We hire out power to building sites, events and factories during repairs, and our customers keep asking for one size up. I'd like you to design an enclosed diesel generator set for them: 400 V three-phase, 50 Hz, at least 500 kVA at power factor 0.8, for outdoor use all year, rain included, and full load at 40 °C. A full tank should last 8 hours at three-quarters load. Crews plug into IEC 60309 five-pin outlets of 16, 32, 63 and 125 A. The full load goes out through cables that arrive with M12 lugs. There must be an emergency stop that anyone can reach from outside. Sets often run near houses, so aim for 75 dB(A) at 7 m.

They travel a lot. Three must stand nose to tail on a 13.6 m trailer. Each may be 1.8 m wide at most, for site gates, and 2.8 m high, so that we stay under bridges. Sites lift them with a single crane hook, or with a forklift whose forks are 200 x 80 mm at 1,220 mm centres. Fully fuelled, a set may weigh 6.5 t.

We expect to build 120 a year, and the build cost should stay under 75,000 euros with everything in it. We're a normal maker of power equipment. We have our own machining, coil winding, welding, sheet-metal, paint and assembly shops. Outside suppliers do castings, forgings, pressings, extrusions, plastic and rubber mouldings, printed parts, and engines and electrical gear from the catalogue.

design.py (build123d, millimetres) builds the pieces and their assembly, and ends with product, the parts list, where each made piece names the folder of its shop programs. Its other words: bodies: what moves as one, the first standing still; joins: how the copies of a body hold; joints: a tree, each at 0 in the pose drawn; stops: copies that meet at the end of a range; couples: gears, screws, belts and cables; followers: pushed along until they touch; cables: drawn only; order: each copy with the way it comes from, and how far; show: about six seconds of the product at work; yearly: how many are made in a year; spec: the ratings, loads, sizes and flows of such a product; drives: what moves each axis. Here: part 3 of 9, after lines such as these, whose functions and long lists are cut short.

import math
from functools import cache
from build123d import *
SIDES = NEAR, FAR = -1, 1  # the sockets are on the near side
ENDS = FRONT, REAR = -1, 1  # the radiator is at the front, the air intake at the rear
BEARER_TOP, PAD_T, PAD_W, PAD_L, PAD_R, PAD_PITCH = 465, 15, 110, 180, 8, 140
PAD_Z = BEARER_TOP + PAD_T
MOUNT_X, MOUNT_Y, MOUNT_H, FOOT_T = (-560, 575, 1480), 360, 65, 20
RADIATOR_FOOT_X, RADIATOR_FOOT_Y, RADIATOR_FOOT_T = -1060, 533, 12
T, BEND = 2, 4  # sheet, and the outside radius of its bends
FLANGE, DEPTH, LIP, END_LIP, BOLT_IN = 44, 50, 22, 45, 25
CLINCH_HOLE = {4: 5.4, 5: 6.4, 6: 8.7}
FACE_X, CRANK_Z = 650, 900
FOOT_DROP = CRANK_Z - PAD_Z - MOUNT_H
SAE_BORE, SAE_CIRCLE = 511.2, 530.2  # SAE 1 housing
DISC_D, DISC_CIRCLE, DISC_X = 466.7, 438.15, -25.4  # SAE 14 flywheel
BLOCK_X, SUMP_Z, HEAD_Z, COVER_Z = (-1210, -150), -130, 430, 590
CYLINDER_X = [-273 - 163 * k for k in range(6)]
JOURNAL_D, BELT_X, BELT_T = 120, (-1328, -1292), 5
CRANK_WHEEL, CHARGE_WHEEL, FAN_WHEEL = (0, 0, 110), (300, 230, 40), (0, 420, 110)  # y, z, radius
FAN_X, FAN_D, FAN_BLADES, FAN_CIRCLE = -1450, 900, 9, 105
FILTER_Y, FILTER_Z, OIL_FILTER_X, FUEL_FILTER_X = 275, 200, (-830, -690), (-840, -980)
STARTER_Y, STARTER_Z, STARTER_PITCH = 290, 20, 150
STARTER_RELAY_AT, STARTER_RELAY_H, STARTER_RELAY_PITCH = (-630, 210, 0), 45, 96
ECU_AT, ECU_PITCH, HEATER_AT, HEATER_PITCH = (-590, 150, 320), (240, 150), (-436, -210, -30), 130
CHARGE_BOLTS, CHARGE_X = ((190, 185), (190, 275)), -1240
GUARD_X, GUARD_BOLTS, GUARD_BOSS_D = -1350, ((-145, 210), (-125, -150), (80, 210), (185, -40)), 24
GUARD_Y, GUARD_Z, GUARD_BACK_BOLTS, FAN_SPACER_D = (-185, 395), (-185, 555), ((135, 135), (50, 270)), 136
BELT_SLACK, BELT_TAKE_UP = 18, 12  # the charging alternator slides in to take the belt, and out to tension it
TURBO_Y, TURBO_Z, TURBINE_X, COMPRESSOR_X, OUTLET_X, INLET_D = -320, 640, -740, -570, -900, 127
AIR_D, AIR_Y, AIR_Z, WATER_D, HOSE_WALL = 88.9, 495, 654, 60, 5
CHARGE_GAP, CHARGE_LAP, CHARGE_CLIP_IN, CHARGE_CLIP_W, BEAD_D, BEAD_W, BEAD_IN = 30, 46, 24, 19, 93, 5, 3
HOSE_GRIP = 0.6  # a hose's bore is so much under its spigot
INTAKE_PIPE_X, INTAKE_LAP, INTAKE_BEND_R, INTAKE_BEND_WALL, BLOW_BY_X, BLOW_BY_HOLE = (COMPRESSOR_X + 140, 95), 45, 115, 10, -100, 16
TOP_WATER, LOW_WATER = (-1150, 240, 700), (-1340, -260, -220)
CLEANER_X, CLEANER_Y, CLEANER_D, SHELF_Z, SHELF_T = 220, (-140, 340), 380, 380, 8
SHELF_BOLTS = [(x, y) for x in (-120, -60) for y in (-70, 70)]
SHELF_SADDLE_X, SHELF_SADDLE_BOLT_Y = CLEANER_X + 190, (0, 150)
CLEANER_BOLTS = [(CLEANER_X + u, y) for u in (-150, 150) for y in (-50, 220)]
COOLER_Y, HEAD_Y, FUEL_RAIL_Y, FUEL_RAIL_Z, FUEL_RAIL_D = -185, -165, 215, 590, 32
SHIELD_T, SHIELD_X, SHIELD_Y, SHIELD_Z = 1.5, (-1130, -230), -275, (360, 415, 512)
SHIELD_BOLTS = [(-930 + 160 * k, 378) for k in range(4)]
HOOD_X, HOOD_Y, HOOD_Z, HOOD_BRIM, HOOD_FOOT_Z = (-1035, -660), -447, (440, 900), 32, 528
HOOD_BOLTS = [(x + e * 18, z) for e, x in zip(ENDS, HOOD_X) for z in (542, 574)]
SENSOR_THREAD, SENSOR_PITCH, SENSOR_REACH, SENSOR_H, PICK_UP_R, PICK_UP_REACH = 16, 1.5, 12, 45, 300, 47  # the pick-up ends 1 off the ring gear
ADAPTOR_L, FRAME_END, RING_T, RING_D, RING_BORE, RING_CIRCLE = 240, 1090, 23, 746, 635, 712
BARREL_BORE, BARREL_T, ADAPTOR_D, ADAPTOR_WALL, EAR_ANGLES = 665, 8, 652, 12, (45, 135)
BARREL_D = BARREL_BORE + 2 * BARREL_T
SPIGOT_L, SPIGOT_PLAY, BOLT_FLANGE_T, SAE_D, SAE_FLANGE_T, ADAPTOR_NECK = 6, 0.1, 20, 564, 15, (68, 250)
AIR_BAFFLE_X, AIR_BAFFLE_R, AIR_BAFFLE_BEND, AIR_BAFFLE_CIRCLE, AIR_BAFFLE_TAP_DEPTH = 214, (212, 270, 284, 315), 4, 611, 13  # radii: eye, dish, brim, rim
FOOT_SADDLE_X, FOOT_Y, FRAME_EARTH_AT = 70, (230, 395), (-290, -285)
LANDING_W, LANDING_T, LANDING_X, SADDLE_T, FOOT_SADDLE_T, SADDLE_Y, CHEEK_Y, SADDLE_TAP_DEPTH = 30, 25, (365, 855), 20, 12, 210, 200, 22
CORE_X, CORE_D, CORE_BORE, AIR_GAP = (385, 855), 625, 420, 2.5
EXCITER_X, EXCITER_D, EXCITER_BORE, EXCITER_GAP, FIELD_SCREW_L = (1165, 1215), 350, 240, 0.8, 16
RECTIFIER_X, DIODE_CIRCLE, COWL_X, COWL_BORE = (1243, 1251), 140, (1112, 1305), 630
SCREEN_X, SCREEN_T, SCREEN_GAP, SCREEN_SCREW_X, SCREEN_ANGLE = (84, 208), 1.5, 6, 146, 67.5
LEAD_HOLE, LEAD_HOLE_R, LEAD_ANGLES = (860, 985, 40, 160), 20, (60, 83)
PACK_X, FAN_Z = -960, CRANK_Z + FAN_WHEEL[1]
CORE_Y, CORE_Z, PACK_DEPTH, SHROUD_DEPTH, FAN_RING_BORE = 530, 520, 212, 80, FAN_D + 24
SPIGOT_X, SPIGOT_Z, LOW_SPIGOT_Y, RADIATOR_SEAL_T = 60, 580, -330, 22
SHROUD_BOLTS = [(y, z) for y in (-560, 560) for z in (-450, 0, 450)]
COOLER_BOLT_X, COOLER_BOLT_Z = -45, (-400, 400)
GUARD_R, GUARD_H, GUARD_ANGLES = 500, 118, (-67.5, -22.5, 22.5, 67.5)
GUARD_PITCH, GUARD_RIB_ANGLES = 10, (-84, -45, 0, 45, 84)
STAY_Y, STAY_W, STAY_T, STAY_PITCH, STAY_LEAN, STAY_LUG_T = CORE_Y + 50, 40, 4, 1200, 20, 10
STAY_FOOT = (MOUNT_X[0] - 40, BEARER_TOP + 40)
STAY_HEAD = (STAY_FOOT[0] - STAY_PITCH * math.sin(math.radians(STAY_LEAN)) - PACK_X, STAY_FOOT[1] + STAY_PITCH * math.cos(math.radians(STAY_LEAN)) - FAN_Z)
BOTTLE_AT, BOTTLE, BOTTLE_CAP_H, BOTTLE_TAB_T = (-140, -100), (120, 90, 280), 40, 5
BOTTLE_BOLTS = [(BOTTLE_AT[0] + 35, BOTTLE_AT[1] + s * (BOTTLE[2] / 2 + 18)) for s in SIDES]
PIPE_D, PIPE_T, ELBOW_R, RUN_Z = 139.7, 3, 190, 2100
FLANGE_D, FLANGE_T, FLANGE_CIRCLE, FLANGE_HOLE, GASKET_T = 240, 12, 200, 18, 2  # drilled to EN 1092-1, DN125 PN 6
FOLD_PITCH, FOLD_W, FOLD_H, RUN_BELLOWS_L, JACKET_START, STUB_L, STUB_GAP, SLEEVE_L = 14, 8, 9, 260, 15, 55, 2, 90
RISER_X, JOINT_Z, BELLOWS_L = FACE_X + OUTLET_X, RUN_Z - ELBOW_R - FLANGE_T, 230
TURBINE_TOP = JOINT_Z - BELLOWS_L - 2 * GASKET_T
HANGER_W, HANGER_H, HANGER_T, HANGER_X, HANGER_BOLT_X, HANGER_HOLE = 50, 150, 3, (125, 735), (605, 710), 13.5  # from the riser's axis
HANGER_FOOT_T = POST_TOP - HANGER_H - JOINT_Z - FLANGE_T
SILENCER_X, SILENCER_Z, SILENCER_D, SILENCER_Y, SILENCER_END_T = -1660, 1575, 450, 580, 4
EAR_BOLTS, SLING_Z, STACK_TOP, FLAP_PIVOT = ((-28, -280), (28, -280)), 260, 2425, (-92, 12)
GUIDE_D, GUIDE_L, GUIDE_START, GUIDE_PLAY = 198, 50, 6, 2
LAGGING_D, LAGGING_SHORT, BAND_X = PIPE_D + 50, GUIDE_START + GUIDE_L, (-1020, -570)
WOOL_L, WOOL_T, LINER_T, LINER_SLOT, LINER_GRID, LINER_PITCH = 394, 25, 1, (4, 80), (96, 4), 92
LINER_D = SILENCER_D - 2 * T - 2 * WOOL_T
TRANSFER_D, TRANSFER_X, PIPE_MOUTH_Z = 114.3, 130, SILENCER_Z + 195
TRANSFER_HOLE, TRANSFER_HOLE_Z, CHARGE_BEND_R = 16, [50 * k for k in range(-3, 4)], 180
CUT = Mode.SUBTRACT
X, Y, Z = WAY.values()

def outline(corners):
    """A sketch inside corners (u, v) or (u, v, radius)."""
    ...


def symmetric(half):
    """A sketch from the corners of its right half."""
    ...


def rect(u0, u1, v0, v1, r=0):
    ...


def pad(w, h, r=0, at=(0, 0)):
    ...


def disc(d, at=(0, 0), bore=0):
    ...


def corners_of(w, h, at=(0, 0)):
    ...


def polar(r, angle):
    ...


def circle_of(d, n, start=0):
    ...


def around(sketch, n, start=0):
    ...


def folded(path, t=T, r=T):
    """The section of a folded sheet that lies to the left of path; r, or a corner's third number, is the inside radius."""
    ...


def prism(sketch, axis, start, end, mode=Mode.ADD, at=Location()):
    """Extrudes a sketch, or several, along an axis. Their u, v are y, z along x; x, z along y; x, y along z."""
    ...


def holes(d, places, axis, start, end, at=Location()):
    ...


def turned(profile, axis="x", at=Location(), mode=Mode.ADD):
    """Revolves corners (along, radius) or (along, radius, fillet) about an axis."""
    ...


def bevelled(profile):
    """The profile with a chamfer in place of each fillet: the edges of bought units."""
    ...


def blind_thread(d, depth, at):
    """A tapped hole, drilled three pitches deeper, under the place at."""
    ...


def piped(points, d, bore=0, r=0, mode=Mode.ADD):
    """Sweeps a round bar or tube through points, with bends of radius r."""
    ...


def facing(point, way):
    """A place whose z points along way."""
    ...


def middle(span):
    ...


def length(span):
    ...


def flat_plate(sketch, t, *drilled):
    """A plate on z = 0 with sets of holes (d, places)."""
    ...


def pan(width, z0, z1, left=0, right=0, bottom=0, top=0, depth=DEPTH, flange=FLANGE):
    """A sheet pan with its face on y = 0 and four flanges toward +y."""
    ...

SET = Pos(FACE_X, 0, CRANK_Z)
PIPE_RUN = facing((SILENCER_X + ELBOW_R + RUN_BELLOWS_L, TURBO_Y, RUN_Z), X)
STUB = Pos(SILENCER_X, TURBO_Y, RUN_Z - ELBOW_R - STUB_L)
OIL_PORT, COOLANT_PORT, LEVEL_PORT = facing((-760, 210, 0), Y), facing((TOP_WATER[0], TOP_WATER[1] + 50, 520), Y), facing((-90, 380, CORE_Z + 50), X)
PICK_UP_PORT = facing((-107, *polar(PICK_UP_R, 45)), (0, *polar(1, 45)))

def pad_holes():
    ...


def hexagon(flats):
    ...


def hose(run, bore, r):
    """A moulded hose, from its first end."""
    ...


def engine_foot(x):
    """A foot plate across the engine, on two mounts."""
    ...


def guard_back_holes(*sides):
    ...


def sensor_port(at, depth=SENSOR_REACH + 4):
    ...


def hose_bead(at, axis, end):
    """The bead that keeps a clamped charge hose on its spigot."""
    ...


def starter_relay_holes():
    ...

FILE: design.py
def make_engine_block():
    front, rear = BLOCK_X
    water_x, water_y, water_z = LOW_WATER
    with BuildPart() as block:
        prism(symmetric([(210, SUMP_Z), (210, 90, 60), (150, 200, 60), (150, HEAD_Z)]), "x", front, rear)
        for x in (-1170, -1006, -843, -354):  # ribs at the main bearings
            prism(symmetric([(219, SUMP_Z), (219, 95, 60), (160, 205, 60), (160, HEAD_Z)]), "x", x - 8, x + 8)
        prism(rect(-225, 225, SUMP_Z, SUMP_Z + 20), "x", front, rear)
        prism(rect(-200, 200, 0, HEAD_Z, 30), "x", rear - 60, rear)  # timing gear case
        prism(symmetric([(165, SUMP_Z + 10, 30), (165, 250, 60), (70, 400, 30)]), "x", front - 30, front)  # front cover
        prism(symmetric([(310, FOOT_T - FOOT_DROP), (180, SUMP_Z + 15)]), "x", front - 15, front + 15)
        engine_foot(MOUNT_X[0])
        turned([(front, 0), (front, 60), (-1284, 45), (-1284, 25), (-1380, 25), (-1380, 32), (-1390, 32), (-1390, 0)], at=Pos(0, *FAN_WHEEL[:2]))  # fan spindle
        turned(bevelled([(front, 0), (front, 80, 15), (front + 130, 80, 25), (front + 130, 0)]), at=Pos(0, -235, 60))  # coolant pump
        piped([(front + 70, water_y, 40), (front + 70, water_y, water_z), LOW_WATER], WATER_D, r=60)
        holes(WATER_D - 8, [(water_y, water_z)], "x", water_x, water_x + 80)
        for s, places in ((NEAR, OIL_FILTER_X), (FAR, FUEL_FILTER_X)):  # filter heads
            prism(rect(min(places) - 62, max(places) + 62, s * 100, s * (FILTER_Y + 60), 30), "z", FILTER_Z, FILTER_Z + 55)
            prism([disc(30, (x, s * FILTER_Y)) for x in places], "z", FILTER_Z - 20, FILTER_Z)
        prism(rect(-980, -400, 280, 400, 25), "y", COOLER_Y, -140)  # oil cooler
        turned(bevelled([(-420, 0), (-420, 40, 8), (-380, 40), (-380, 62, 10), (rear - 55, 62), (rear - 55, 0)]), at=Pos(0, 205, 300))  # injection pump
        prism([disc(44, (x, 215)) for x in (-330, -270)], "z", 300, 400)
        prism(rect(140, 205, 160, 300, 10), "x", CHARGE_X, CHARGE_X + 45)
        prism([disc(GUARD_BOSS_D, at) for at in GUARD_BOLTS], "x", GUARD_X + T, front + 5)
        piped([(-1040, -200, -60), (-1040, -300, 40), (-1040, -300, 360)], 12, r=40)  # dipstick
        prism(disc(40, (-1040, 375), 24), "y", -304, -296)
        holes(JOURNAL_D + 0.1, [(0, 0)], "x", front - 30, rear)
        holes(10, CHARGE_BOLTS, "x", CHARGE_X, CHARGE_X + 28)
        holes(8, GUARD_BOLTS, "x", GUARD_X, GUARD_X + 24)
        holes(8, guard_back_holes(*SIDES), "x", CHARGE_X, CHARGE_X + 20)
        holes(8, corners_of(*ECU_PITCH, ECU_AT[::2]), "y", ECU_AT[1] - 20, ECU_AT[1])
        holes(8, [(HEATER_AT[0], HEATER_AT[2] + s * HEATER_PITCH / 2) for s in SIDES], "y", HEATER_AT[1], HEATER_AT[1] + 20)
        holes(8, SHIELD_BOLTS, "y", COOLER_Y, COOLER_Y + 20)
        holes(8, starter_relay_holes(), "y", STARTER_RELAY_AT[1] - 20, STARTER_RELAY_AT[1])
        sensor_port(OIL_PORT)
    return block.part


def starter_holes():
    return [(STARTER_Y, STARTER_Z + s * STARTER_PITCH / 2) for s in SIDES]


def make_flywheel_housing():
    back = BLOCK_X[1]
    with BuildPart() as housing:
        turned(bevelled([(back, 0), (back, 295, 30), (-25, 295), (-20, SAE_D / 2), (0, SAE_D / 2), (0, 0)]))
        prism(pad(130, 200, 50, (STARTER_Y, STARTER_Z)), "x", back, -50)
        prism(symmetric([(315, FOOT_T - FOOT_DROP), (270, -80)]), "x", -100, -50)
        prism(rect(-140, -40, -100, 100, 15), "z", 260, SHELF_Z)
        engine_foot(MOUNT_X[1])
        prism(disc(24), "z", -10, 0, at=PICK_UP_PORT)
        sensor_port(PICK_UP_PORT, PICK_UP_REACH)
        holes(SAE_BORE, [(0, 0)], "x", back + 20, 0)  # SAE 1 housing
        holes(JOURNAL_D + 0.1, [(0, 0)], "x", back, 0)
        holes(10, housing_holes(), "x", -26, 0)
        holes(12, starter_holes(), "x", back, back + 28)
        holes(10, SHELF_BOLTS, "z", SHELF_Z - 25, SHELF_Z)
    return housing.part


def make_cylinder_head():
    water_x, water_y, water_z = TOP_WATER
    port_z = middle((HEAD_Z, COVER_Z))
    with BuildPart() as head:
        prism(rect(*BLOCK_X, HEAD_Y, -HEAD_Y, 20), "z", HEAD_Z, COVER_Z)
        prism(rect(140, 245, port_z - 60, port_z + 60, 25), "x", -1070, -240)  # inlet manifold
        piped([(COMPRESSOR_X, 240, port_z), (COMPRESSOR_X, AIR_Y, port_z), (COMPRESSOR_X, AIR_Y, AIR_Z)], AIR_D, r=90)
        holes(AIR_D - 8, [(COMPRESSOR_X, AIR_Y)], "z", AIR_Z - CHARGE_LAP, AIR_Z)
        hose_bead((COMPRESSOR_X, AIR_Y), "z", AIR_Z)
        prism(rect(water_x - 50, water_x + 50, 140, water_y + 50, 40), "z", port_z - 40, COVER_Z - 5)  # thermostat
        prism(disc(WATER_D, (water_x, water_y), WATER_D - 8), "z", COVER_Z - 5, water_z)
        prism(disc(FUEL_RAIL_D, (FUEL_RAIL_Y, FUEL_RAIL_Z)), "x", CYLINDER_X[-1] - 10, CYLINDER_X[0] + 10)  # common rail
        prism([pad(30, 20, 0, (x - 80, FUEL_RAIL_Y)) for x in CYLINDER_X[::2]], "z", port_z, FUEL_RAIL_Z)
        for e, x in zip(ENDS, BLOCK_X):  # lifting eyes
            prism(rect(-35, 35, port_z, COVER_Z + 240, 30), "x", x, x + 8 * e)
            holes(36, [(0, COVER_Z + 205)], "x", x, x + 8 * e)
        holes(8, HOOD_BOLTS, "y", HEAD_Y, HEAD_Y + 20)
        sensor_port(COOLANT_PORT)
    return head.part


def make_rocker_cover():
    front, rear = BLOCK_X
    with BuildPart() as cover:
        prism(rect(front + 25, rear - 25, -135, 135, 45), "z", COVER_Z, COVER_Z + 160)
        fillet(cover.faces().sort_by(Axis.Z)[-1].edges(), 35)
        prism(rect(front + 5, rear - 5, -158, 158, 20), "z", COVER_Z, COVER_Z + 14)
        prism([Pos(x, s * 147) * hexagon(13) for x in CYLINDER_X for s in SIDES], "z", COVER_Z + 14, COVER_Z + 20)
        prism([rect(front + 220, rear - 90, y - 5, y + 5, 4) for y in (-60, -20, 20, 60)], "z", COVER_Z + 160, COVER_Z + 165)
        prism(disc(70, (front + 130, 0)), "z", COVER_Z + 160, COVER_Z + 190)  # oil filler
    return cover.part


def make_oil_sump():
    front, rear = BLOCK_X
    with BuildPart() as sump:
        prism(outline([(front + 50, SUMP_Z), (front + 90, -390, 40), (-640, -390, 60), (-520, -290, 60), (rear - 80, -290, 40), (rear - 50, SUMP_Z)]), "y", -185, 185)
        fillet([e for s in (0, -1) for e in sump.faces().sort_by(Axis.Y)[s].edges() if e.center().Z < SUMP_Z - 1], 25)
        prism(rect(front + 20, rear - 20, -220, 220, 20), "z", SUMP_Z - 14, SUMP_Z)
        prism(Pos(-1000, -345) * hexagon(30), "y", -205, -180)  # drain union
    return sump.part


def make_exhaust_manifold():
    with BuildPart() as manifold:
        piped([(CYLINDER_X[0], -170, 480), (CYLINDER_X[0], -225, 480), (CYLINDER_X[-1], -225, 480), (CYLINDER_X[-1], -170, 480)], 72, r=45)
        prism([disc(58, (x, 480)) for x in CYLINDER_X[1:-1]], "y", -225, -170)
        prism([pad(110, 84, 20, (x, 480)) for x in CYLINDER_X], "y", -178, HEAD_Y)
        prism(pad(90, 110, 12, (TURBINE_X, -265)), "z", 460, 520)
    return manifold.part


def make_turbocharger():
    axis, top = Pos(0, TURBO_Y, TURBO_Z), TURBINE_TOP - CRANK_Z
    with BuildPart() as turbo:
        turned([(TURBINE_X - 50, 0), (TURBINE_X - 50, 108, 40), (TURBINE_X + 45, 108, 40), (TURBINE_X + 45, 48), (COMPRESSOR_X - 52, 48),
                (COMPRESSOR_X - 52, 115, 42), (COMPRESSOR_X + 52, 115, 42), (COMPRESSOR_X + 52, INLET_D / 2), (COMPRESSOR_X + 120, INLET_D / 2),
                (COMPRESSOR_X + 120, INLET_D / 2 - 5), (COMPRESSOR_X + 55, 45), (COMPRESSOR_X + 55, 0)], at=axis)
        prism(pad(70, 90, 12, (TURBINE_X, -270)), "z", 520, TURBO_Z - 20)
        piped([(TURBINE_X - 40, TURBO_Y, TURBO_Z), (OUTLET_X, TURBO_Y, TURBO_Z), (OUTLET_X, TURBO_Y, top)], 130, r=90)
        prism(disc(FLANGE_D, (OUTLET_X, TURBO_Y)), "z", top - 18, top)
        piped([(COMPRESSOR_X, TURBO_Y, TURBO_Z - 88), (COMPRESSOR_X, -AIR_Y, TURBO_Z - 88), (COMPRESSOR_X, -AIR_Y, AIR_Z)], AIR_D, r=52)
        holes(AIR_D - 8, [(COMPRESSOR_X, -AIR_Y)], "z", AIR_Z - CHARGE_LAP, AIR_Z)
        hose_bead((COMPRESSOR_X, -AIR_Y), "z", AIR_Z)
        holes(118, [(OUTLET_X, TURBO_Y)], "z", top - 35, top)
        holes(16, flange_holes(), "z", top - 18, top, Pos(OUTLET_X, TURBO_Y))
    return turbo.part


def make_manifold_shield():
    """A trough that keeps hands off the manifold, and its heat off the oil filters; the turbine's foot passes its notch."""
    foot, floor, top = SHIELD_Z
    notch = (TURBINE_X - 55, TURBINE_X + 55)
    slots = [x for x in range(SHIELD_X[0] + 30, SHIELD_X[1] - 20, 20) if not notch[0] - 15 < x < notch[1] + 15]
    with BuildPart() as shield:
        prism(folded([(COOLER_Y, foot), (COOLER_Y, floor), (SHIELD_Y, floor), (SHIELD_Y, top)], SHIELD_T, T), "x", *SHIELD_X)
        prism([rect(*notch, floor + 35, top + 20, 10), *[pad(8, 60, 4, (x, middle((floor, top)))) for x in slots]], "y", SHIELD_Y - T, SHIELD_Y, CUT)
        holes(9, SHIELD_BOLTS, "y", COOLER_Y - T, COOLER_Y)
    return shield.part


def make_turbine_shield():
    """A slotted hood round the turbine, its elbow and the bellows; it straddles the bearing housing."""
    (front, rear), (low, top), slot = HOOD_X, HOOD_Z, 110
    path = [(rear + HOOD_BRIM, HEAD_Y), (rear - SHIELD_T, HEAD_Y), (rear - SHIELD_T, HOOD_Y + SHIELD_T), (front + SHIELD_T, HOOD_Y + SHIELD_T), (front + SHIELD_T, HEAD_Y), (front - HOOD_BRIM, HEAD_Y)]
    with BuildPart() as shield:
        prism(folded(path, SHIELD_T, T), "z", low, top)
        prism(rect(TURBO_Y - slot / 2, 0, 0, HOOD_FOOT_Z, 10), "x", front - HOOD_BRIM, rear + HOOD_BRIM, CUT)
        prism(rect(TURBO_Y - slot / 2, TURBO_Y + slot / 2, 0, TURBO_Z + slot / 2, slot / 2), "x", rear - T, rear, CUT)
        prism([pad(8, 80, 4, (middle(HOOD_X) + 20 * i, middle(HOOD_Z) + 100 * (k - 1.5))) for i in range(-7, 8) for k in range(4)], "y", HOOD_Y, HOOD_Y + T, CUT)
        holes(10, HOOD_BOLTS, "y", HEAD_Y - T, HEAD_Y)
    return shield.part


def make_sensor(reach=SENSOR_REACH):
    with BuildPart() as sensor:
        turned([(-reach, 0), (-reach, SENSOR_THREAD / 2), (8, SENSOR_THREAD / 2), (8, 10), (30, 10, 2), (30, 7), (SENSOR_H, 7), (SENSOR_H, 0)], "z")
        prism(hexagon(22), "z", 0, 8)
    return sensor.part


def pulley(radius):
    """Corners of a flanged pulley for the ribbed belt, going forward."""
    front, rear = BELT_X
    return [(rear + 5, radius + 4), (rear + 1, radius + 4), (rear + 1, radius), (front - 1, radius), (front - 1, radius + 4), (front - 5, radius + 4)]


def make_crankshaft():
    """With its SAE 14 flywheel, damper and pulley."""
    r, nose, back = JOURNAL_D / 2, BLOCK_X[0] - 30.2, BLOCK_X[1] + 20.2
    with BuildPart() as crank:
        turned(bevelled([(-60, 0), (-60, 130), (DISC_X, 150), (DISC_X, DISC_D / 2), (-15, DISC_D / 2), (-15, 245), (-95, 245), (-95, 252), (-120, 252), (-120, 80),
                         (back, 80), (back, r), (nose, r), (nose, 75), (-1248, 75), (-1248, 165, 5), (BELT_X[1] + 5, 165, 5), *pulley(CRANK_WHEEL[2]), (BELT_X[0] - 5, 0)]))
        holes(12, circle_of(DISC_CIRCLE, 8), "x", DISC_X - 28, DISC_X)
    return crank.part


def make_fan_hub():
    with BuildPart() as hub:
        turned([(-1284.2, 25.05), (-1284.2, 45), (BELT_X[1] + 5, 45), *pulley(FAN_WHEEL[2]), (BELT_X[0] - 5, FAN_SPACER_D / 2), (FAN_X, FAN_SPACER_D / 2),
                (FAN_X, 25), (FAN_X - 8, 25), (FAN_X - 8, 0), (-1390.2, 0), (-1390.2, 32.2), (-1379.8, 32.2), (-1379.8, 25.05)])
        holes(10, circle_of(FAN_CIRCLE, 6), "x", FAN_X, FAN_X + 22)
    return hub.part


def make_cooling_fan():
    with BuildPart() as blade:
        for radius, chord, pitch in ((110, 90, 45), (FAN_D / 2 - 8, 170, 24)):
            with BuildSketch(Plane.XY.offset(radius)):
                with Locations((-35, 0)):
                    Rectangle(6, chord, rotation=pitch)
        loft()
    with BuildPart() as fan:
        turned(bevelled([(0, 25.1), (0, 135, 8), (-72, 135), (-72, 105), (-8, 105), (-8, 25.1)]))
        add([Rot(X=360 * k / FAN_BLADES) * blade.part for k in range(FAN_BLADES)])
        holes(11, circle_of(FAN_CIRCLE, 6), "x", -8, 0)
    return fan.part


def belt_loop(out):
    """The belt's line round the three pulleys, so far outside them."""
    wheels = [(Vector(y, z), r + out) for y, z, r in (CRANK_WHEEL, CHARGE_WHEEL, FAN_WHEEL)]
    normals = [(b - a).normalized().rotate(Axis.Z, -math.degrees(math.acos((ra - rb) / (b - a).length))) for (a, ra), (b, rb) in zip(wheels, wheels[1:] + wheels[:1])]
    tips = [centre + (a + b) * (r / (1 + a.dot(b))) for (centre, r), a, b in zip(wheels, normals[-1:] + normals, normals)]
    return outline([(tip.X, tip.Y, r) for tip, (_, r) in zip(tips, wheels)])


def make_fan_belt():
    with BuildPart() as belt:
        prism(belt_loop(BELT_T), "x", *BELT_X)
        prism(belt_loop(0), "x", *BELT_X, CUT)
    return belt.part


def belt_guard(side):
    """Half of the belt guard: it comes off sideways, with the fan in place."""
    with BuildPart() as guard:
        add(Pos(0, middle(GUARD_Y), 0) * Rot(Z=-90) * pan(length(GUARD_Y), *GUARD_Z, flange=CHARGE_X - GUARD_X - 2 * T))
        prism(rect(side, GUARD_Y[side < 0], *GUARD_Z), "x", 0, CHARGE_X - GUARD_X, CUT)
        holes(FAN_SPACER_D + 10, [FAN_WHEEL[:2]], "x", 0, T)
        holes(9, GUARD_BOLTS, "x", 0, T)
        prism([pad(120, 8, 0, (y, 20 * k)) for y in (-80, 70) for k in range(-6, 8)], "x", 0, T, CUT)
    return guard.part


def make_belt_guard():
    return belt_guard(NEAR)


def make_far_belt_guard():
    return belt_guard(FAR)


def guard_back(side):
    """Half of the belt guard's back: it slides in from the side, behind the pulleys."""
    slot = GUARD_BOSS_D + 2
    with BuildPart() as back:
        prism(rect(side, GUARD_Y[side > 0], *GUARD_Z, BEND), "x", -T, 0)
        prism([disc(160), disc(118, FAN_WHEEL[:2])], "x", -T, 0, CUT)
        prism([pad(2 * abs(y) + slot, slot, slot / 2, (0, z)) for y, z in GUARD_BOLTS if y * side > 0], "x", -T, 0, CUT)
        holes(9, guard_back_holes(side), "x", -T, 0)
    return back.part


def make_near_guard_back():
    return guard_back(NEAR)


def make_far_guard_back():
    y, z, _ = CHARGE_WHEEL
    with BuildPart() as back:
        add(guard_back(FAR))
        prism(rect(y - 78 - BELT_SLACK, y + 73 + BELT_TAKE_UP, z - 78, z + 78, 78), "x", -T, 0, CUT)
        prism(rect(160 - BELT_SLACK, 262 + BELT_TAKE_UP, 163, 297, 16), "x", -T, 0, CUT)
    return back.part


def make_charging_alternator():
    axis = Pos(0, *CHARGE_WHEEL[:2])
    with BuildPart() as case:
        turned(bevelled([(-1284, 0), (-1284, 30), (-1270, 72, 10), (-1225, 72), (-1225, 76), (-1175, 76), (-1175, 72), (-1100, 72, 18), (-1100, 0)]), at=axis)
        prism(rect(162, 260, 165, 295, 16), "x", CHARGE_X - 15, CHARGE_X)
        turned([(-1284, 0), (-1284, 10.05), (-1240.2, 10.05), (-1240.2, 15.2), (-1229.8, 15.2), (-1229.8, 0)], at=axis, mode=CUT)
        prism(around(rect(30, 52, -3, 3), 16), "x", -1106, -1100, CUT, axis)
        prism([Pos(*at) * rect(-5.5 - BELT_TAKE_UP, 5.5 + BELT_SLACK, -5.5, 5.5, 5.5) for at in CHARGE_BOLTS], "x", CHARGE_X - 15, CHARGE_X, CUT)
    return case.part


def make_charging_pulley():
    with BuildPart() as wheel:
        turned([(-1230, 0), (-1230, 15), (-1240, 15), (-1240, 10), (BELT_X[1] + 5, 10), *pulley(CHARGE_WHEEL[2]), (BELT_X[0] - 5, 0)])
    return wheel.part

def make_starter():
    seat = BLOCK_X[1]
    with BuildPart() as starter:
        turned(bevelled([(seat, 0), (seat, 48), (seat - 100, 48), (seat - 110, 56), (seat - 340, 56, 14), (seat - 340, 0)]), at=Pos(0, STARTER_Y, STARTER_Z))
        prism(pad(104, STARTER_PITCH + 36, 40, (STARTER_Y, STARTER_Z)), "x", seat - 15, seat)
        turned(bevelled([(seat - 50, 0), (seat - 50, 36, 8), (seat - 230, 36, 5), (seat - 230, 5), (seat - 250, 5), (seat - 250, 0)]), at=Pos(0, STARTER_Y + 80, STARTER_Z))  # solenoid
        holes(13.5, starter_holes(), "x", seat - 15, seat)
    return starter.part


def make_starter_relay():
    with BuildPart() as relay:
        prism(pad(30, STARTER_RELAY_PITCH + 22, 10), "z", 0, 6)
        prism(pad(44, 60, 8), "z", 0, STARTER_RELAY_H)
        holes(9, [(0, s * STARTER_RELAY_PITCH / 2) for s in SIDES], "z", 0, 6)
    return relay.part


def make_spin_on_filter():
    with BuildPart() as can:
        turned(bevelled([(-24, 0), (-24, 15), (0, 15), (0, 52), (-4, 54), (-14, 54), (-14, 52), (-230, 52, 16), (-230, 0)]), "z")  # M30 x 2
    return can.part


def make_engine_control_unit():
    with BuildPart() as unit:
        prism(pad(ECU_PITCH[0] + 26, ECU_PITCH[1] + 26, 12), "z", 0, 6)
        prism(pad(ECU_PITCH[0] - 32, ECU_PITCH[1] + 16, 8), "z", 6, 36)
        prism([pad(4, 90, 0, (14 * k, 30)) for k in range(-6, 7)], "z", 36, 44)
        prism([pad(80, 34, 5, (s * 48, -52)) for s in SIDES], "z", 36, 58)
        holes(9, corners_of(*ECU_PITCH), "z", 0, 6)
    return unit.part


def make_block_heater():
    with BuildPart() as heater:
        prism(pad(60, HEATER_PITCH + 26, 10), "z", 0, 6)
        prism(pad(60, 50), "z", 6, 30)
        turned(bevelled([(-130, 0), (-130, 8), (-100, 8), (-100, 40, 10), (100, 40, 10), (100, 8), (130, 8), (130, 0)]), at=Pos(0, 0, 58))
        holes(9, [(0, s * HEATER_PITCH / 2) for s in SIDES], "z", 0, 6)
    return heater.part


def make_rubber_mount():
    with BuildPart() as mount:
        prism(symmetric([(18, -88, 14), (58, 0, 50), (18, 88, 14)]), "z", 0, 6)
        turned(bevelled([(6, 0), (6, 46), (36, 40), (36, 50), (MOUNT_H, 48, 14), (MOUNT_H, 8), (MOUNT_H - 32, 8), (MOUNT_H - 32, 0)]), "z")
        holes(13.5, pad_holes(), "z", 0, 6)
    return mount.part


def make_cleaner_shelf():
    """It bridges from the flywheel housing to a saddle on the alternator."""
    edge = [(-140, -100, 15), (SHELF_SADDLE_X + 20, -100, 15), (SHELF_SADDLE_X + 20, 260, 15), (30, 260, 15), (-140, 100, 15)]
    return flat_plate(outline(edge), SHELF_T, (11, SHELF_BOLTS), (10, [(SHELF_SADDLE_X, y) for y in SHELF_SADDLE_BOLT_Y]), (8, CLEANER_BOLTS), (200, [(CLEANER_X, 85)]))


def make_air_cleaner():
    (near, far), r, foot = CLEANER_Y, CLEANER_D / 2, SHELF_Z + SHELF_T - TURBO_Z
    with BuildPart() as cleaner:
        turned(bevelled([(near + 20, 0), (near + 20, INLET_D / 2 - 4), (near - 55, INLET_D / 2 - 4), (near - 55, INLET_D / 2), (near, INLET_D / 2), (near, r, 30),
                         (far - 70, r), (far - 70, r + 8), (far - 45, r + 8), (far - 45, r), (far, r - 6, 30), (far, 0)]), "y")
        prism(disc(150, (140, 0), 142), "x", r - 30, r + 50)
        for y in sorted({y for _, y in CLEANER_BOLTS}):  # straps with their feet
            prism(disc(CLEANER_D + 6), "y", y - 18, y + 18)
            prism(symmetric([(168, foot), (168, foot + 8), (110, foot + 8), (110, -140)]), "y", y - 18, y + 18)
        holes(9, [(x - CLEANER_X, y) for x, y in CLEANER_BOLTS], "z", foot, foot + 8)
    return cleaner.part


def intake_run():
    """The elbow from the intake pipe to the air cleaner."""
    return [SET.position + Vector(x, y, TURBO_Z) for x, y in ((INTAKE_PIPE_X[1] - INTAKE_LAP, TURBO_Y), (CLEANER_X, TURBO_Y), (CLEANER_X, CLEANER_Y[0] - 8))]


def sleeve_run():
    """The coupling from the turbocharger to the intake pipe."""
    return [SET.position + Vector(x, TURBO_Y, TURBO_Z) for x in (COMPRESSOR_X + 70, INTAKE_PIPE_X[0] + INTAKE_LAP)]


def make_intake_hose():
    """Between its cuffs the wall is twice as thick, against 6 kPa of suction behind a used element."""
    start, corner, end = [p - intake_run()[0] for p in intake_run()]
    cuff = INTAKE_LAP - HOSE_WALL
    with BuildPart() as elbow:
        piped([start + X * cuff, corner, end - Y * cuff], INLET_D + 2 * INTAKE_BEND_WALL, INLET_D - HOSE_GRIP, INTAKE_BEND_R)
        for ends in ((start, start + X * cuff), (end - Y * cuff, end)):
            piped(ends, INLET_D + 2 * HOSE_WALL, INLET_D - HOSE_GRIP)
    return elbow.part


def make_intake_sleeve():
    return hose(sleeve_run(), INLET_D, 0)


def make_intake_pipe():
    with BuildPart() as pipe:
        prism(disc(INLET_D, bore=INLET_D - 2 * T), "x", *INTAKE_PIPE_X)
        holes(BLOW_BY_HOLE, [(BLOW_BY_X, 0)], "y", 0, INLET_D)  # for the crankcase gas
    return pipe.part


# ---------------------------------------------------------------- cooling
def make_radiator():
    back, front, foot = -PACK_DEPTH, -90, PAD_Z - FAN_Z
    with BuildPart() as radiator:
        prism(pad(2 * CORE_Y, 2 * CORE_Z), "x", back + 4, front - 4)
        prism([pad(16, 14, 0, (x, 26 * k)) for x in (back + 4, front - 4) for k in range(-19, 20)], "z", -CORE_Z, CORE_Z, CUT)  # tubes and fins
        for s in SIDES:
            prism(outline([(back, s * CORE_Z), (front, s * CORE_Z), (front, s * (CORE_Z + 120), 20), (back, s * (CORE_Z + 120), 20)]), "y", -CORE_Y, CORE_Y)
            column = [(back, 0), (0, 0), (0, 50), (-10, 50), (-10, 6), (back + 6, 6), (back + 6, 50), (back, 50)]
            prism(outline([(x, s * (CORE_Y + y)) for x, y in column]), "z", foot, CORE_Z)
            seat = Pos(RADIATOR_FOOT_X - PACK_X, s * RADIATOR_FOOT_Y)
            prism(pad(PAD_W, PAD_L, PAD_R), "z", foot, foot + RADIATOR_FOOT_T, at=seat)
            holes(13.5, pad_holes(), "z", foot, foot + RADIATOR_FOOT_T, seat)
            prism(pad(60, 60, 8, STAY_HEAD), "y", s * CORE_Y, s * STAY_Y)
            holes(10, [STAY_HEAD], "y", s * (STAY_Y - 25), s * STAY_Y)
            prism(disc(70, (s * 150, CORE_Z + 145), 36), "x", back + 20, back + 28)  # lifting eye
        prism([disc(WATER_D, at, WATER_D - 6) for at in ((TOP_WATER[1], SPIGOT_Z), (LOW_SPIGOT_Y, -SPIGOT_Z))], "x", front, SPIGOT_X)
        turned([(0, 0), (0, 26), (45, 26), (45, 36), (60, 36, 6), (60, 0)], "z", Pos(-140, 0, CORE_Z + 115))  # filler and 1 bar cap
        holes(8, SHROUD_BOLTS, "x", -10, 0)
        holes(11, [(COOLER_BOLT_X, z) for z in COOLER_BOLT_Z], "y", -CORE_Y - 6, CORE_Y + 6)
        holes(8, BOTTLE_BOLTS, "y", CORE_Y - 8, CORE_Y + 6)
        sensor_port(LEVEL_PORT)
    return radiator.part


def stay_holes():
    return [(e * STAY_PITCH / 2, 0) for e in ENDS]


def make_radiator_stay():
    """An angle that takes the pull of the hoses and the jolts of transport down to the engine's bearer."""
    half = STAY_W / 2
    with BuildPart() as stay:
        prism(folded([(-half, STAY_W), (-half, 0), (half, 0)], STAY_T, STAY_T), "x", -STAY_PITCH / 2 - half, STAY_PITCH / 2 + half)
        holes(11, stay_holes(), "z", 0, STAY_T)
    return stay.part


def make_stay_lug():
    drop = BEARER_TOP - STAY_FOOT[1]
    return flat_plate(symmetric([(30, drop), (20, 20, 15)]), STAY_LUG_T, (10, [(0, 0)]))


def make_overflow_bottle():
    wide, deep, high = BOTTLE
    with BuildPart() as bottle:
        prism(pad(wide, high, 20, BOTTLE_AT), "y", 0, deep)
        fillet(bottle.faces().sort_by(Axis.Y)[-1].edges(), 12)
        prism(disc(40, (BOTTLE_AT[0], deep - 35)), "z", BOTTLE_AT[1], BOTTLE_AT[1] + high / 2 + BOTTLE_CAP_H)
        prism([pad(28, 60, 10, at) for at in BOTTLE_BOLTS], "y", 0, BOTTLE_TAB_T)
        holes(9, BOTTLE_BOLTS, "y", 0, BOTTLE_TAB_T)
    return bottle.part


def make_charge_cooler():
    with BuildPart() as cooler:
        prism(pad(2 * CORE_Y - 160, 2 * CORE_Z - 10), "x", -76, -14)
        prism([pad(12, 16, 0, (-14, 32 * k)) for k in range(-15, 16)], "y", -CORE_Y, CORE_Y, CUT)  # tubes and fins
        for s in SIDES:
            prism(rect(-82, -8, s * (CORE_Y - 90), s * CORE_Y, 12), "z", 5 - CORE_Z, CORE_Z + 30)
            prism(pad(116, 112, 30, (s * AIR_Y, SPIGOT_Z)), "x", -84, -6)
            prism(disc(AIR_D, (s * AIR_Y, SPIGOT_Z), AIR_D - 8), "x", -6, SPIGOT_X)
            hose_bead((s * AIR_Y, SPIGOT_Z), "x", SPIGOT_X)
            prism(rect(-89.5, -0.5, -CORE_Y, CORE_Y), "z", s * (CORE_Z - 5), s * (CORE_Z + 3))  # closing plates, from the shroud to the radiator's tanks
            holes(10, [(COOLER_BOLT_X, z) for z in COOLER_BOLT_Z], "y", s * (CORE_Y - 25), s * CORE_Y)
    return cooler.part


def make_radiator_seal():
    """Drawn free: the bulkhead squeezes it by a third."""
    with BuildPart() as seal:
        prism(pad(2 * CORE_Y + 90, 2 * CORE_Z + 90), "x", -RADIATOR_SEAL_T, 0)
        prism(pad(2 * CORE_Y, 2 * CORE_Z), "x", -DEPTH, 0, CUT)
    return seal.part


def guard_holes():
    return [polar(GUARD_R, a) for a in GUARD_ANGLES]


def make_fan_shroud():
    with BuildPart() as shroud:
        add(Rot(Z=90) * pan(2 * CORE_Y + 12, -CORE_Z, CORE_Z, left=FLANGE, right=FLANGE, depth=SHROUD_DEPTH, flange=SHROUD_DEPTH))
        holes(FAN_RING_BORE, [(0, 0)], "x", -T, 0)
        holes(10, SHROUD_BOLTS, "x", -SHROUD_DEPTH, 0)
        holes(CLINCH_HOLE[6], [(s * y, z) for s in SIDES for y, z in guard_holes()], "x", -T, 0)
    return shroud.part


def make_fan_ring():
    with BuildPart() as ring:
        prism(disc(FAN_RING_BORE + 2 * T, bore=FAN_RING_BORE), "x", 0, GUARD_H - 8)
    return ring.part


def make_fan_guard():
    """One half of the wire guard: rings 7 apart, 33 from the blades (ISO 13857 asks 20), on four legs and five ribs."""
    knee, eye = GUARD_R - 22, FAN_SPACER_D // 2 + 8
    with BuildPart() as guard:
        prism([disc(2 * r + 6, bore=2 * r) for r in range(eye, knee, GUARD_PITCH)], "x", GUARD_H - 3, GUARD_H)
        prism(rect(-GUARD_R, 2, -GUARD_R, GUARD_R), "x", 0, GUARD_H, CUT)
        leg = outline([(GUARD_H + 4, eye + 1), (GUARD_H + 4, knee + 4), (4, knee + 4), (4, GUARD_R - 6), (0, GUARD_R - 6), (0, knee - 1), (GUARD_H - 1, knee - 1), (GUARD_H - 1, eye + 1)])
        for angle in GUARD_ANGLES:
            prism(leg, "z", -2.5, 2.5, at=Rot(X=angle))
        prism([Rot(Z=angle) * rect(eye + 1, knee + 4, -2, 2) for angle in GUARD_RIB_ANGLES], "x", GUARD_H - 1, GUARD_H + 3)
        prism([disc(18, at, 7) for at in guard_holes()], "x", 0, 4)
    return guard.part


def charge_run(side):
    x, z = FACE_X + COMPRESSOR_X, FAN_Z + SPIGOT_Z
    return [Vector(x, side * AIR_Y, CRANK_Z + AIR_Z + CHARGE_GAP), Vector(x, side * AIR_Y, z), Vector(PACK_X + SPIGOT_X + CHARGE_GAP, side * AIR_Y, z)]


def make_charge_pipe():
    run = charge_run(NEAR)
    with BuildPart() as pipe:
        piped([p - run[0] for p in run], AIR_D, AIR_D - 2 * PIPE_T, CHARGE_BEND_R)
    return pipe.part


def make_pipe_bead():
    """A ring welded round each end of a charge pipe: the clamp bears against it."""
    return flat_plate(disc(BEAD_D, bore=BEAD_D - 2 * T), BEAD_W)


def make_charge_hose():
    """Drawn free. Its hump, between the two metal ends, lets the engine rock."""
    long, r = 2 * CHARGE_LAP + CHARGE_GAP, AIR_D / 2
    with BuildPart() as hump:
        inside, outside = [[(0, wall), (long / 2 - foot, wall, 3), (long / 2, wall + 7, crown), (long / 2 + foot, wall, 3), (long, wall)]
                           for wall, foot, crown in ((r - HOSE_GRIP / 2, 12, 5), (r + HOSE_WALL, 14, 10))]
        turned(inside + outside[::-1], "z")
    return hump.part


def top_hose_run():
    start, z = SET.position + Vector(TOP_WATER) - Z * 50, FAN_Z + SPIGOT_Z
    return [start, Vector(start.X, start.Y, z), Vector(PACK_X + SPIGOT_X - 50, start.Y, z)]


def make_top_hose():
    return hose(top_hose_run(), WATER_D, 130)


def bottom_hose_run():
    start, end = SET.position + Vector(LOW_WATER) + X * 50, Vector(PACK_X + SPIGOT_X - 50, LOW_SPIGOT_Y, FAN_Z - SPIGOT_Z)
    return [start, start - X * 90, end + X * 90, end]


def make_bottom_hose():
    return hose(bottom_hose_run(), WATER_D, 100)


# ---------------------------------------------------------------- exhaust
def flange_holes():
    return circle_of(FLANGE_CIRCLE, 8, 67.5)


def folds(count, long):
    """The corners of so many convolutions, in the middle of a bellows."""
    r, starts = PIPE_D / 2, [(long - FOLD_W) / 2 + FOLD_PITCH * (k - (count - 1) / 2) for k in range(count)]
    flank = [(0, 0), (0, FOLD_H - 2), (2, FOLD_H)]  # their round crests
    return [(z + u, r + v) for z in starts for u, v in flank + [(FOLD_W - u, v) for u, v in reversed(flank)]]


def make_exhaust_bellows():
    """Upright on the turbine, it takes the engine's shaking."""
    r, top = PIPE_D / 2, BELLOWS_L - FLANGE_T
    with BuildPart() as bellows:
        turned([(0, r - PIPE_T), (0, FLANGE_D / 2), (FLANGE_T, FLANGE_D / 2), (FLANGE_T, r), *folds(12, BELLOWS_L), (top, r), (top, FLANGE_D / 2), (BELLOWS_L, FLANGE_D / 2),
                (BELLOWS_L, r - PIPE_T)], "z")
        holes(FLANGE_HOLE, flange_holes(), "z", 0, BELLOWS_L)
    return bellows.part


def make_run_bellows():
    """In line with the level pipe, which grows 12 when hot."""
    r = PIPE_D / 2
    with BuildPart() as bellows:
        turned([(0, r - PIPE_T), (0, r), *folds(16, RUN_BELLOWS_L), (RUN_BELLOWS_L, r), (RUN_BELLOWS_L, r - PIPE_T)], "z")
    return bellows.part


def make_exhaust_flange():
    return flat_plate(disc(FLANGE_D, bore=PIPE_D - 2 * PIPE_T), FLANGE_T, (FLANGE_HOLE, flange_holes()))


def make_exhaust_gasket():
    return flat_plate(disc(FLANGE_D, bore=PIPE_D), GASKET_T, (FLANGE_HOLE, flange_holes()))


def make_pipe_hanger():
    """A mitred box section from the lifting beam to the riser's flange: the pipe's fixed point, between the two bellows."""
    (start, end), w, h, t = HANGER_X, HANGER_W, HANGER_H, HANGER_T
    with BuildPart() as hanger:
        prism(pad(w, h, 2 * t), "x", start, end)
        prism(pad(w - 2 * t, h - 2 * t, t), "x", start, end, CUT)
        prism(outline([(start, -h / 2), (end - h, -h / 2), (end, h / 2), (start + h, h / 2)]), "y", -w, w, Mode.INTERSECT)
        holes(HANGER_HOLE, [(x, 0) for x in HANGER_BOLT_X], "z", 0, h)
    return hanger.part


def make_hanger_foot():
    """It lies under two nuts of the flange, clear of the elbow's weld."""
    edge = [(70, -60, 5), (125, -60, 20), (205, -35, 5), (205, 35, 5), (125, 60, 20), (70, 60, 5)]
    return flat_plate(outline(edge), HANGER_FOOT_T, (FLANGE_HOLE, flange_holes()[-2:]), (PIPE_D + 16, [(0, 0)]))


def make_pipe_guide():
    """Clamped on the pipe, it slides in the bulkhead's notch and keeps the heat from it."""
    return flat_plate(disc(GUIDE_D, bore=PIPE_D), GUIDE_L)


def make_exhaust_elbow():
    with BuildPart() as elbow:
        revolve(disc(PIPE_D, bore=PIPE_D - 2 * PIPE_T), Axis((ELBOW_R, 0, 0), Y), 90)
    return elbow.part


def make_elbow_jacket():
    """Strapped round the elbow after the turbine, from above the flange's nuts to the pipe's lagging."""
    bend = Axis((ELBOW_R, 0, 0), Y)
    with BuildPart() as jacket:
        revolve(disc(LAGGING_D, bore=PIPE_D - HOSE_GRIP).rotate(bend, JACKET_START), bend, 90 - JACKET_START)
    return jacket.part


def make_bellows_jacket():
    """Strapped round the run bellows and the elbow after it, under the roof grille."""
    cuff, crest, end = (PIPE_D - HOSE_GRIP) / 2, PIPE_D / 2 + FOLD_H, RUN_BELLOWS_L - 5
    with BuildPart() as jacket:
        revolve(disc(LAGGING_D, bore=2 * cuff), Axis((ELBOW_R, 0, 0), Y), 90)
        turned([(0, cuff), (0, GUIDE_D / 2), (end, GUIDE_D / 2), (end, cuff), (end - 12, cuff), (end - 12, crest), (12, crest), (12, cuff)], at=Pos(ELBOW_R, 0, ELBOW_R))
    return jacket.part


def exhaust_tube(long):
    return flat_plate(disc(PIPE_D, bore=PIPE_D - 2 * PIPE_T), long)


def make_exhaust_pipe():
    return exhaust_tube(RISER_X - ELBOW_R - PIPE_RUN.position.X)


def make_exhaust_lagging():
    return flat_plate(disc(LAGGING_D, bore=PIPE_D - HOSE_GRIP), RISER_X - ELBOW_R - PIPE_RUN.position.X - LAGGING_SHORT)


def make_exhaust_stub():
    return exhaust_tube(STUB_L)


def make_exhaust_sleeve():
    """A band clamp over the butt joint between the stub and the silencer."""
    r, half = PIPE_D / 2, SLEEVE_L / 2
    with BuildPart() as sleeve:
        prism(disc(PIPE_D + 3), "z", -half, half)
        prism(rect(-r - 24, -r, -12, 12, 2), "z", -half, half)
        prism([Pos(-r - 13, s * half / 2) * hexagon(15) for s in SIDES], "y", -20, 20)
        holes(PIPE_D, [(0, 0)], "z", -half, half)
    return sleeve.part


def make_silencer_inlet():
    return exhaust_tube(STUB.position.Z - STUB_GAP - PIPE_MOUTH_Z)


def make_tail_pipe():
    return exhaust_tube(STACK_TOP - PIPE_MOUTH_Z)


def make_silencer_shell():
    with BuildPart() as shell:
        prism(disc(SILENCER_D, bore=SILENCER_D - 2 * T), "y", -SILENCER_Y, SILENCER_Y)
        skin = shell.faces().filter_by(GeomType.CYLINDER).sort_by(SortBy.AREA)[0]
        for s in SIDES:  # the pipes' holes are cut before rolling, square to the sheet
            thicken(skin.intersect(Solid.extrude(disc(PIPE_D, (0, s * TURBO_Y)), Z * SILENCER_D)).faces(), 2 * T, both=True, mode=CUT)
    return shell.part


def make_silencer_end():
    with BuildPart() as end:
        prism(disc(SILENCER_D + 12), "y", -SILENCER_END_T / 2, SILENCER_END_T / 2)
        prism(rect(-60, 60, -310, 0, 12), "y", -SILENCER_END_T / 2, SILENCER_END_T / 2)
        prism(rect(-35, 35, 0, SLING_Z + 35, 30), "y", -SILENCER_END_T / 2, SILENCER_END_T / 2)  # lifting ear
        holes(30, [(0, SLING_Z)], "y", -SILENCER_END_T, SILENCER_END_T)
        holes(13.5, EAR_BOLTS, "y", -SILENCER_END_T, SILENCER_END_T)
    return end.part


def make_silencer_baffle():
    return flat_plate(disc(SILENCER_D - 2 * T), PIPE_T, (TRANSFER_D, [(s * TRANSFER_X, 0) for s in SIDES]))


def make_silencer_tube():
    """Two of these lead the gas from the inlet chamber, through the wool-lined one, to the outlet chamber."""
    with BuildPart() as tube:
        prism(disc(TRANSFER_D, bore=TRANSFER_D - 2 * T), "z", -240, 240)
        for axis in "xy":
            holes(TRANSFER_HOLE, [(0, z) for z in TRANSFER_HOLE_Z], axis, -TRANSFER_D, TRANSFER_D)
    return tube.part


def make_silencer_liner():
    """A slotted drum between the baffles: it holds the wool against the shell."""
    (wide, long), (count, rows) = LINER_SLOT, LINER_GRID
    slots = around(pad(4 * LINER_T, wide, 0, (LINER_D / 2, 0)), count, 180 / count)
    with BuildPart() as liner:
        prism(disc(LINER_D, bore=LINER_D - 2 * LINER_T), "z", -WOOL_L / 2, WOOL_L / 2)
        prism([Pos(Z=LINER_PITCH * (k - (rows - 1) / 2)) * slot for k in range(rows) for slot in slots], "z", -long / 2, long / 2, CUT)
    return liner.part


def make_silencer_wool():
    """Basalt wool without binder: it is wrapped round the liner, its mesh inward, before the closing welds."""
    return flat_plate(disc(SILENCER_D - 2 * T, bore=LINER_D), WOOL_L)


def make_rain_collar():
    u, v = FLAP_PIVOT
    with BuildPart() as collar:
        prism(disc(PIPE_D + 6), "z", -45, -15)
        prism(outline([(-60, -45), (u - 10, -45), (u - 10, v + 10, 9), (u + 10, v + 10, 9), (u + 10, -15), (-60, -15)]), "y", -9, 9)
        prism(rect(u - 10, u + 11, -38, v + 10), "y", -3.1, 3.1, CUT)
        holes(PIPE_D, [(0, 0)], "z", -45, 0)
        holes(6.1, [FLAP_PIVOT], "y", -9, 9)
    return collar.part


def make_rain_flap():
    u, v = FLAP_PIVOT
    with BuildPart() as flap:
        prism(disc(PIPE_D + 12), "z", 0, T)
        prism(outline([(20, T), (0, v + 6), (u - 20, v + 6), (u - 25, v + 13), (u - 46, v + 13), (u - 46, v - 6), (-70, v - 6), (-70, T)]), "y", -3, 3)
        prism(disc(6, FLAP_PIVOT), "y", -9, 9)
    return flap.part


# ---------------------------------------------------------------- alternator
def ring_holes():
    return circle_of(RING_CIRCLE, 8, 22.5)


def radial(x, r, angle):
    """A place on a barrel round the shaft: z points outward."""
    return facing((x, *polar(r, angle)), (0, *polar(1, angle)))


def screen_seats(r):
    return [radial(SCREEN_SCREW_X, r, side + s * SCREEN_ANGLE) for side in (0, 180) for s in SIDES]


def cowl_seats(r):
    return [radial(COWL_X[0] + 12, r, 45 + 90 * k) for k in range(4)]


def field_screw_seat():
    """The set screw that locks the exciter's field in its seat."""
    return radial(middle(EXCITER_X), EXCITER_D / 2 + FIELD_SCREW_L, 90)


def adaptor_inside():
    """The cored wall, from the stator to the engine."""
    wall = ADAPTOR_D / 2 - ADAPTOR_WALL
    return [(ADAPTOR_L + SPIGOT_L, 295), (ADAPTOR_L - 16, 295, 6), (ADAPTOR_L - 28, wall, 6), (82, wall, 6), (82, 238, 10), (-SPIGOT_L, 238)]


def adaptor_outside():
    """The turned wall, from the engine to the stator."""
    spigot, pilot, (neck_x, neck), seat = (SAE_BORE - SPIGOT_PLAY) / 2, (RING_BORE - SPIGOT_PLAY) / 2, ADAPTOR_NECK, ADAPTOR_L - BOLT_FLANGE_T  # SAE 1 adaptor
    return [(-SPIGOT_L, spigot - 1), (1 - SPIGOT_L, spigot), (0, spigot), (0, SAE_D / 2), (SAE_FLANGE_T, SAE_D / 2), (SAE_FLANGE_T, neck, 3), (neck_x, neck, 6),
            (neck_x, ADAPTOR_D / 2, 10), (seat, ADAPTOR_D / 2, 4), (seat, RING_D / 2), (ADAPTOR_L, RING_D / 2), (ADAPTOR_L, pilot),
            (ADAPTOR_L + SPIGOT_L - 1, pilot), (ADAPTOR_L + SPIGOT_L, pilot - 1)]


def adaptor_windows(mode):
    """The air leaves, and the disc bolts go in, by these windows."""
    for k in range(4):
        prism(rect(94, 200, -90, 90, 15), "z", -RING_D, RING_D, mode, Rot(X=45 * k))


def housing_holes():
    return circle_of(SAE_CIRCLE, 12, 15)


def air_baffle_holes():
    return circle_of(AIR_BAFFLE_CIRCLE, 4, 45)


def make_adaptor():
    with BuildPart() as adaptor:
        turned(adaptor_outside() + adaptor_inside())
        adaptor_windows(CUT)
        holes(11, housing_holes(), "x", 0, SAE_FLANGE_T)
        holes(13.5, ring_holes(), "x", ADAPTOR_L - BOLT_FLANGE_T, ADAPTOR_L)
        for seat in screen_seats(ADAPTOR_D / 2):
            holes(6, [(0, 0)], "z", -14, 1, seat)
        for y, z in air_baffle_holes():
            blind_thread(6, AIR_BAFFLE_TAP_DEPTH, facing((ADAPTOR_L + SPIGOT_L, y, z), X))
    return adaptor.part


def air_baffle_section():
    """Its face toward the stator, as corners (radius, height) from the eye outward."""
    brim = ADAPTOR_L + SPIGOT_L + T - AIR_BAFFLE_X
    return list(zip(AIR_BAFFLE_R, (0, 0, brim, brim)))


def make_air_baffle():
    """A dish 4 from the fan's vanes that parts suction from discharge: the fan draws only through its eye, from the stator."""
    section = air_baffle_section()
    with BuildPart() as baffle:
        revolve(Plane.XZ * folded(section[::-1], T, AIR_BAFFLE_BEND), Axis.Z)
        holes(7, air_baffle_holes(), "z", 0, section[-1][1])
    return baffle.part


def make_outlet_screen():
    r = ADAPTOR_D / 2
    with BuildPart() as screen:
        prism(disc(ADAPTOR_D + 2 * SCREEN_T, bore=ADAPTOR_D), "x", *SCREEN_X)
        prism(rect(-RING_D, SCREEN_GAP / 2, -RING_D, RING_D), "x", *SCREEN_X, CUT)
        angles = [a for a in (45 * w + 2.5 * k for w in range(-2, 3) for k in range(-6, 7)) if abs(a) < 87]
        prism([Rot(Z=a) * rect(r - 5, r + 5, -4, 4) for a in angles], "x", SCREEN_X[0] + 14, SCREEN_X[1] - 14, CUT)
        for seat in screen_seats(r)[:2]:
            holes(7, [(0, 0)], "z", -2, 4, seat)
    return screen.part


def make_stator_barrel():
    with BuildPart() as barrel:
        prism(disc(BARREL_D, bore=BARREL_BORE), "x", ADAPTOR_L + RING_T, FRAME_END - RING_T)
        prism(outline([(0, 0), *[polar(BARREL_D, angle) for angle in LEAD_ANGLES]]), "x", *LEAD_HOLE[:2], CUT)
    return barrel.part


def frame_ring(stock=0):
    """stock: what the bore and the outer face have until the welded frame is machined."""
    with BuildPart() as ring:
        prism(disc(RING_D, bore=RING_BORE - 2 * stock), "x", -stock, RING_T)
        prism([Rot(Z=a) * rect(RING_D / 2 - 30, RING_D / 2 + 60, -40, 40, 30) for a in EAR_ANGLES], "x", -stock, RING_T)  # lifting ears
        holes(32, [polar(RING_D / 2 + 22, a) for a in EAR_ANGLES], "x", -stock, RING_T)
    return ring.part


def make_frame_ring():
    with BuildPart() as ring:
        add(frame_ring())
        holes(12, ring_holes(), "x", 0, RING_T)
    return ring.part


def landing_stock():
    back = math.sqrt(BARREL_BORE ** 2 - LANDING_W ** 2) / 2
    with BuildPart() as bar:
        prism(rect(back - LANDING_T, back, -LANDING_W / 2, LANDING_W / 2), "x", *LANDING_X)
    return bar.part


def make_landing_bar():
    """Flat bar, bored in the welded frame; the core is pushed in and welded to it."""
    with BuildPart() as bar:
        add(landing_stock())
        holes(CORE_D, [(0, 0)], "x", *LANDING_X)
    return bar.part


def make_alternator_foot():
    return flat_plate(rect(-100, 100, *[y - MOUNT_Y for y in FOOT_Y], 15), FOOT_T, (17.5, [(0, 0)]))


def make_foot_saddle():
    sole, toe = FOOT_T - FOOT_DROP, MOUNT_Y + 20
    with BuildPart() as saddle:
        prism(symmetric([(160, -395, 30), (FOOT_Y[0] - 10, sole, 15), (toe, sole), (toe, sole + FOOT_T), (295, -150)]), "x", -FOOT_SADDLE_T / 2, FOOT_SADDLE_T / 2)
        holes(BARREL_D, [(0, 0)], "x", -FOOT_SADDLE_T, FOOT_SADDLE_T)
    return saddle.part
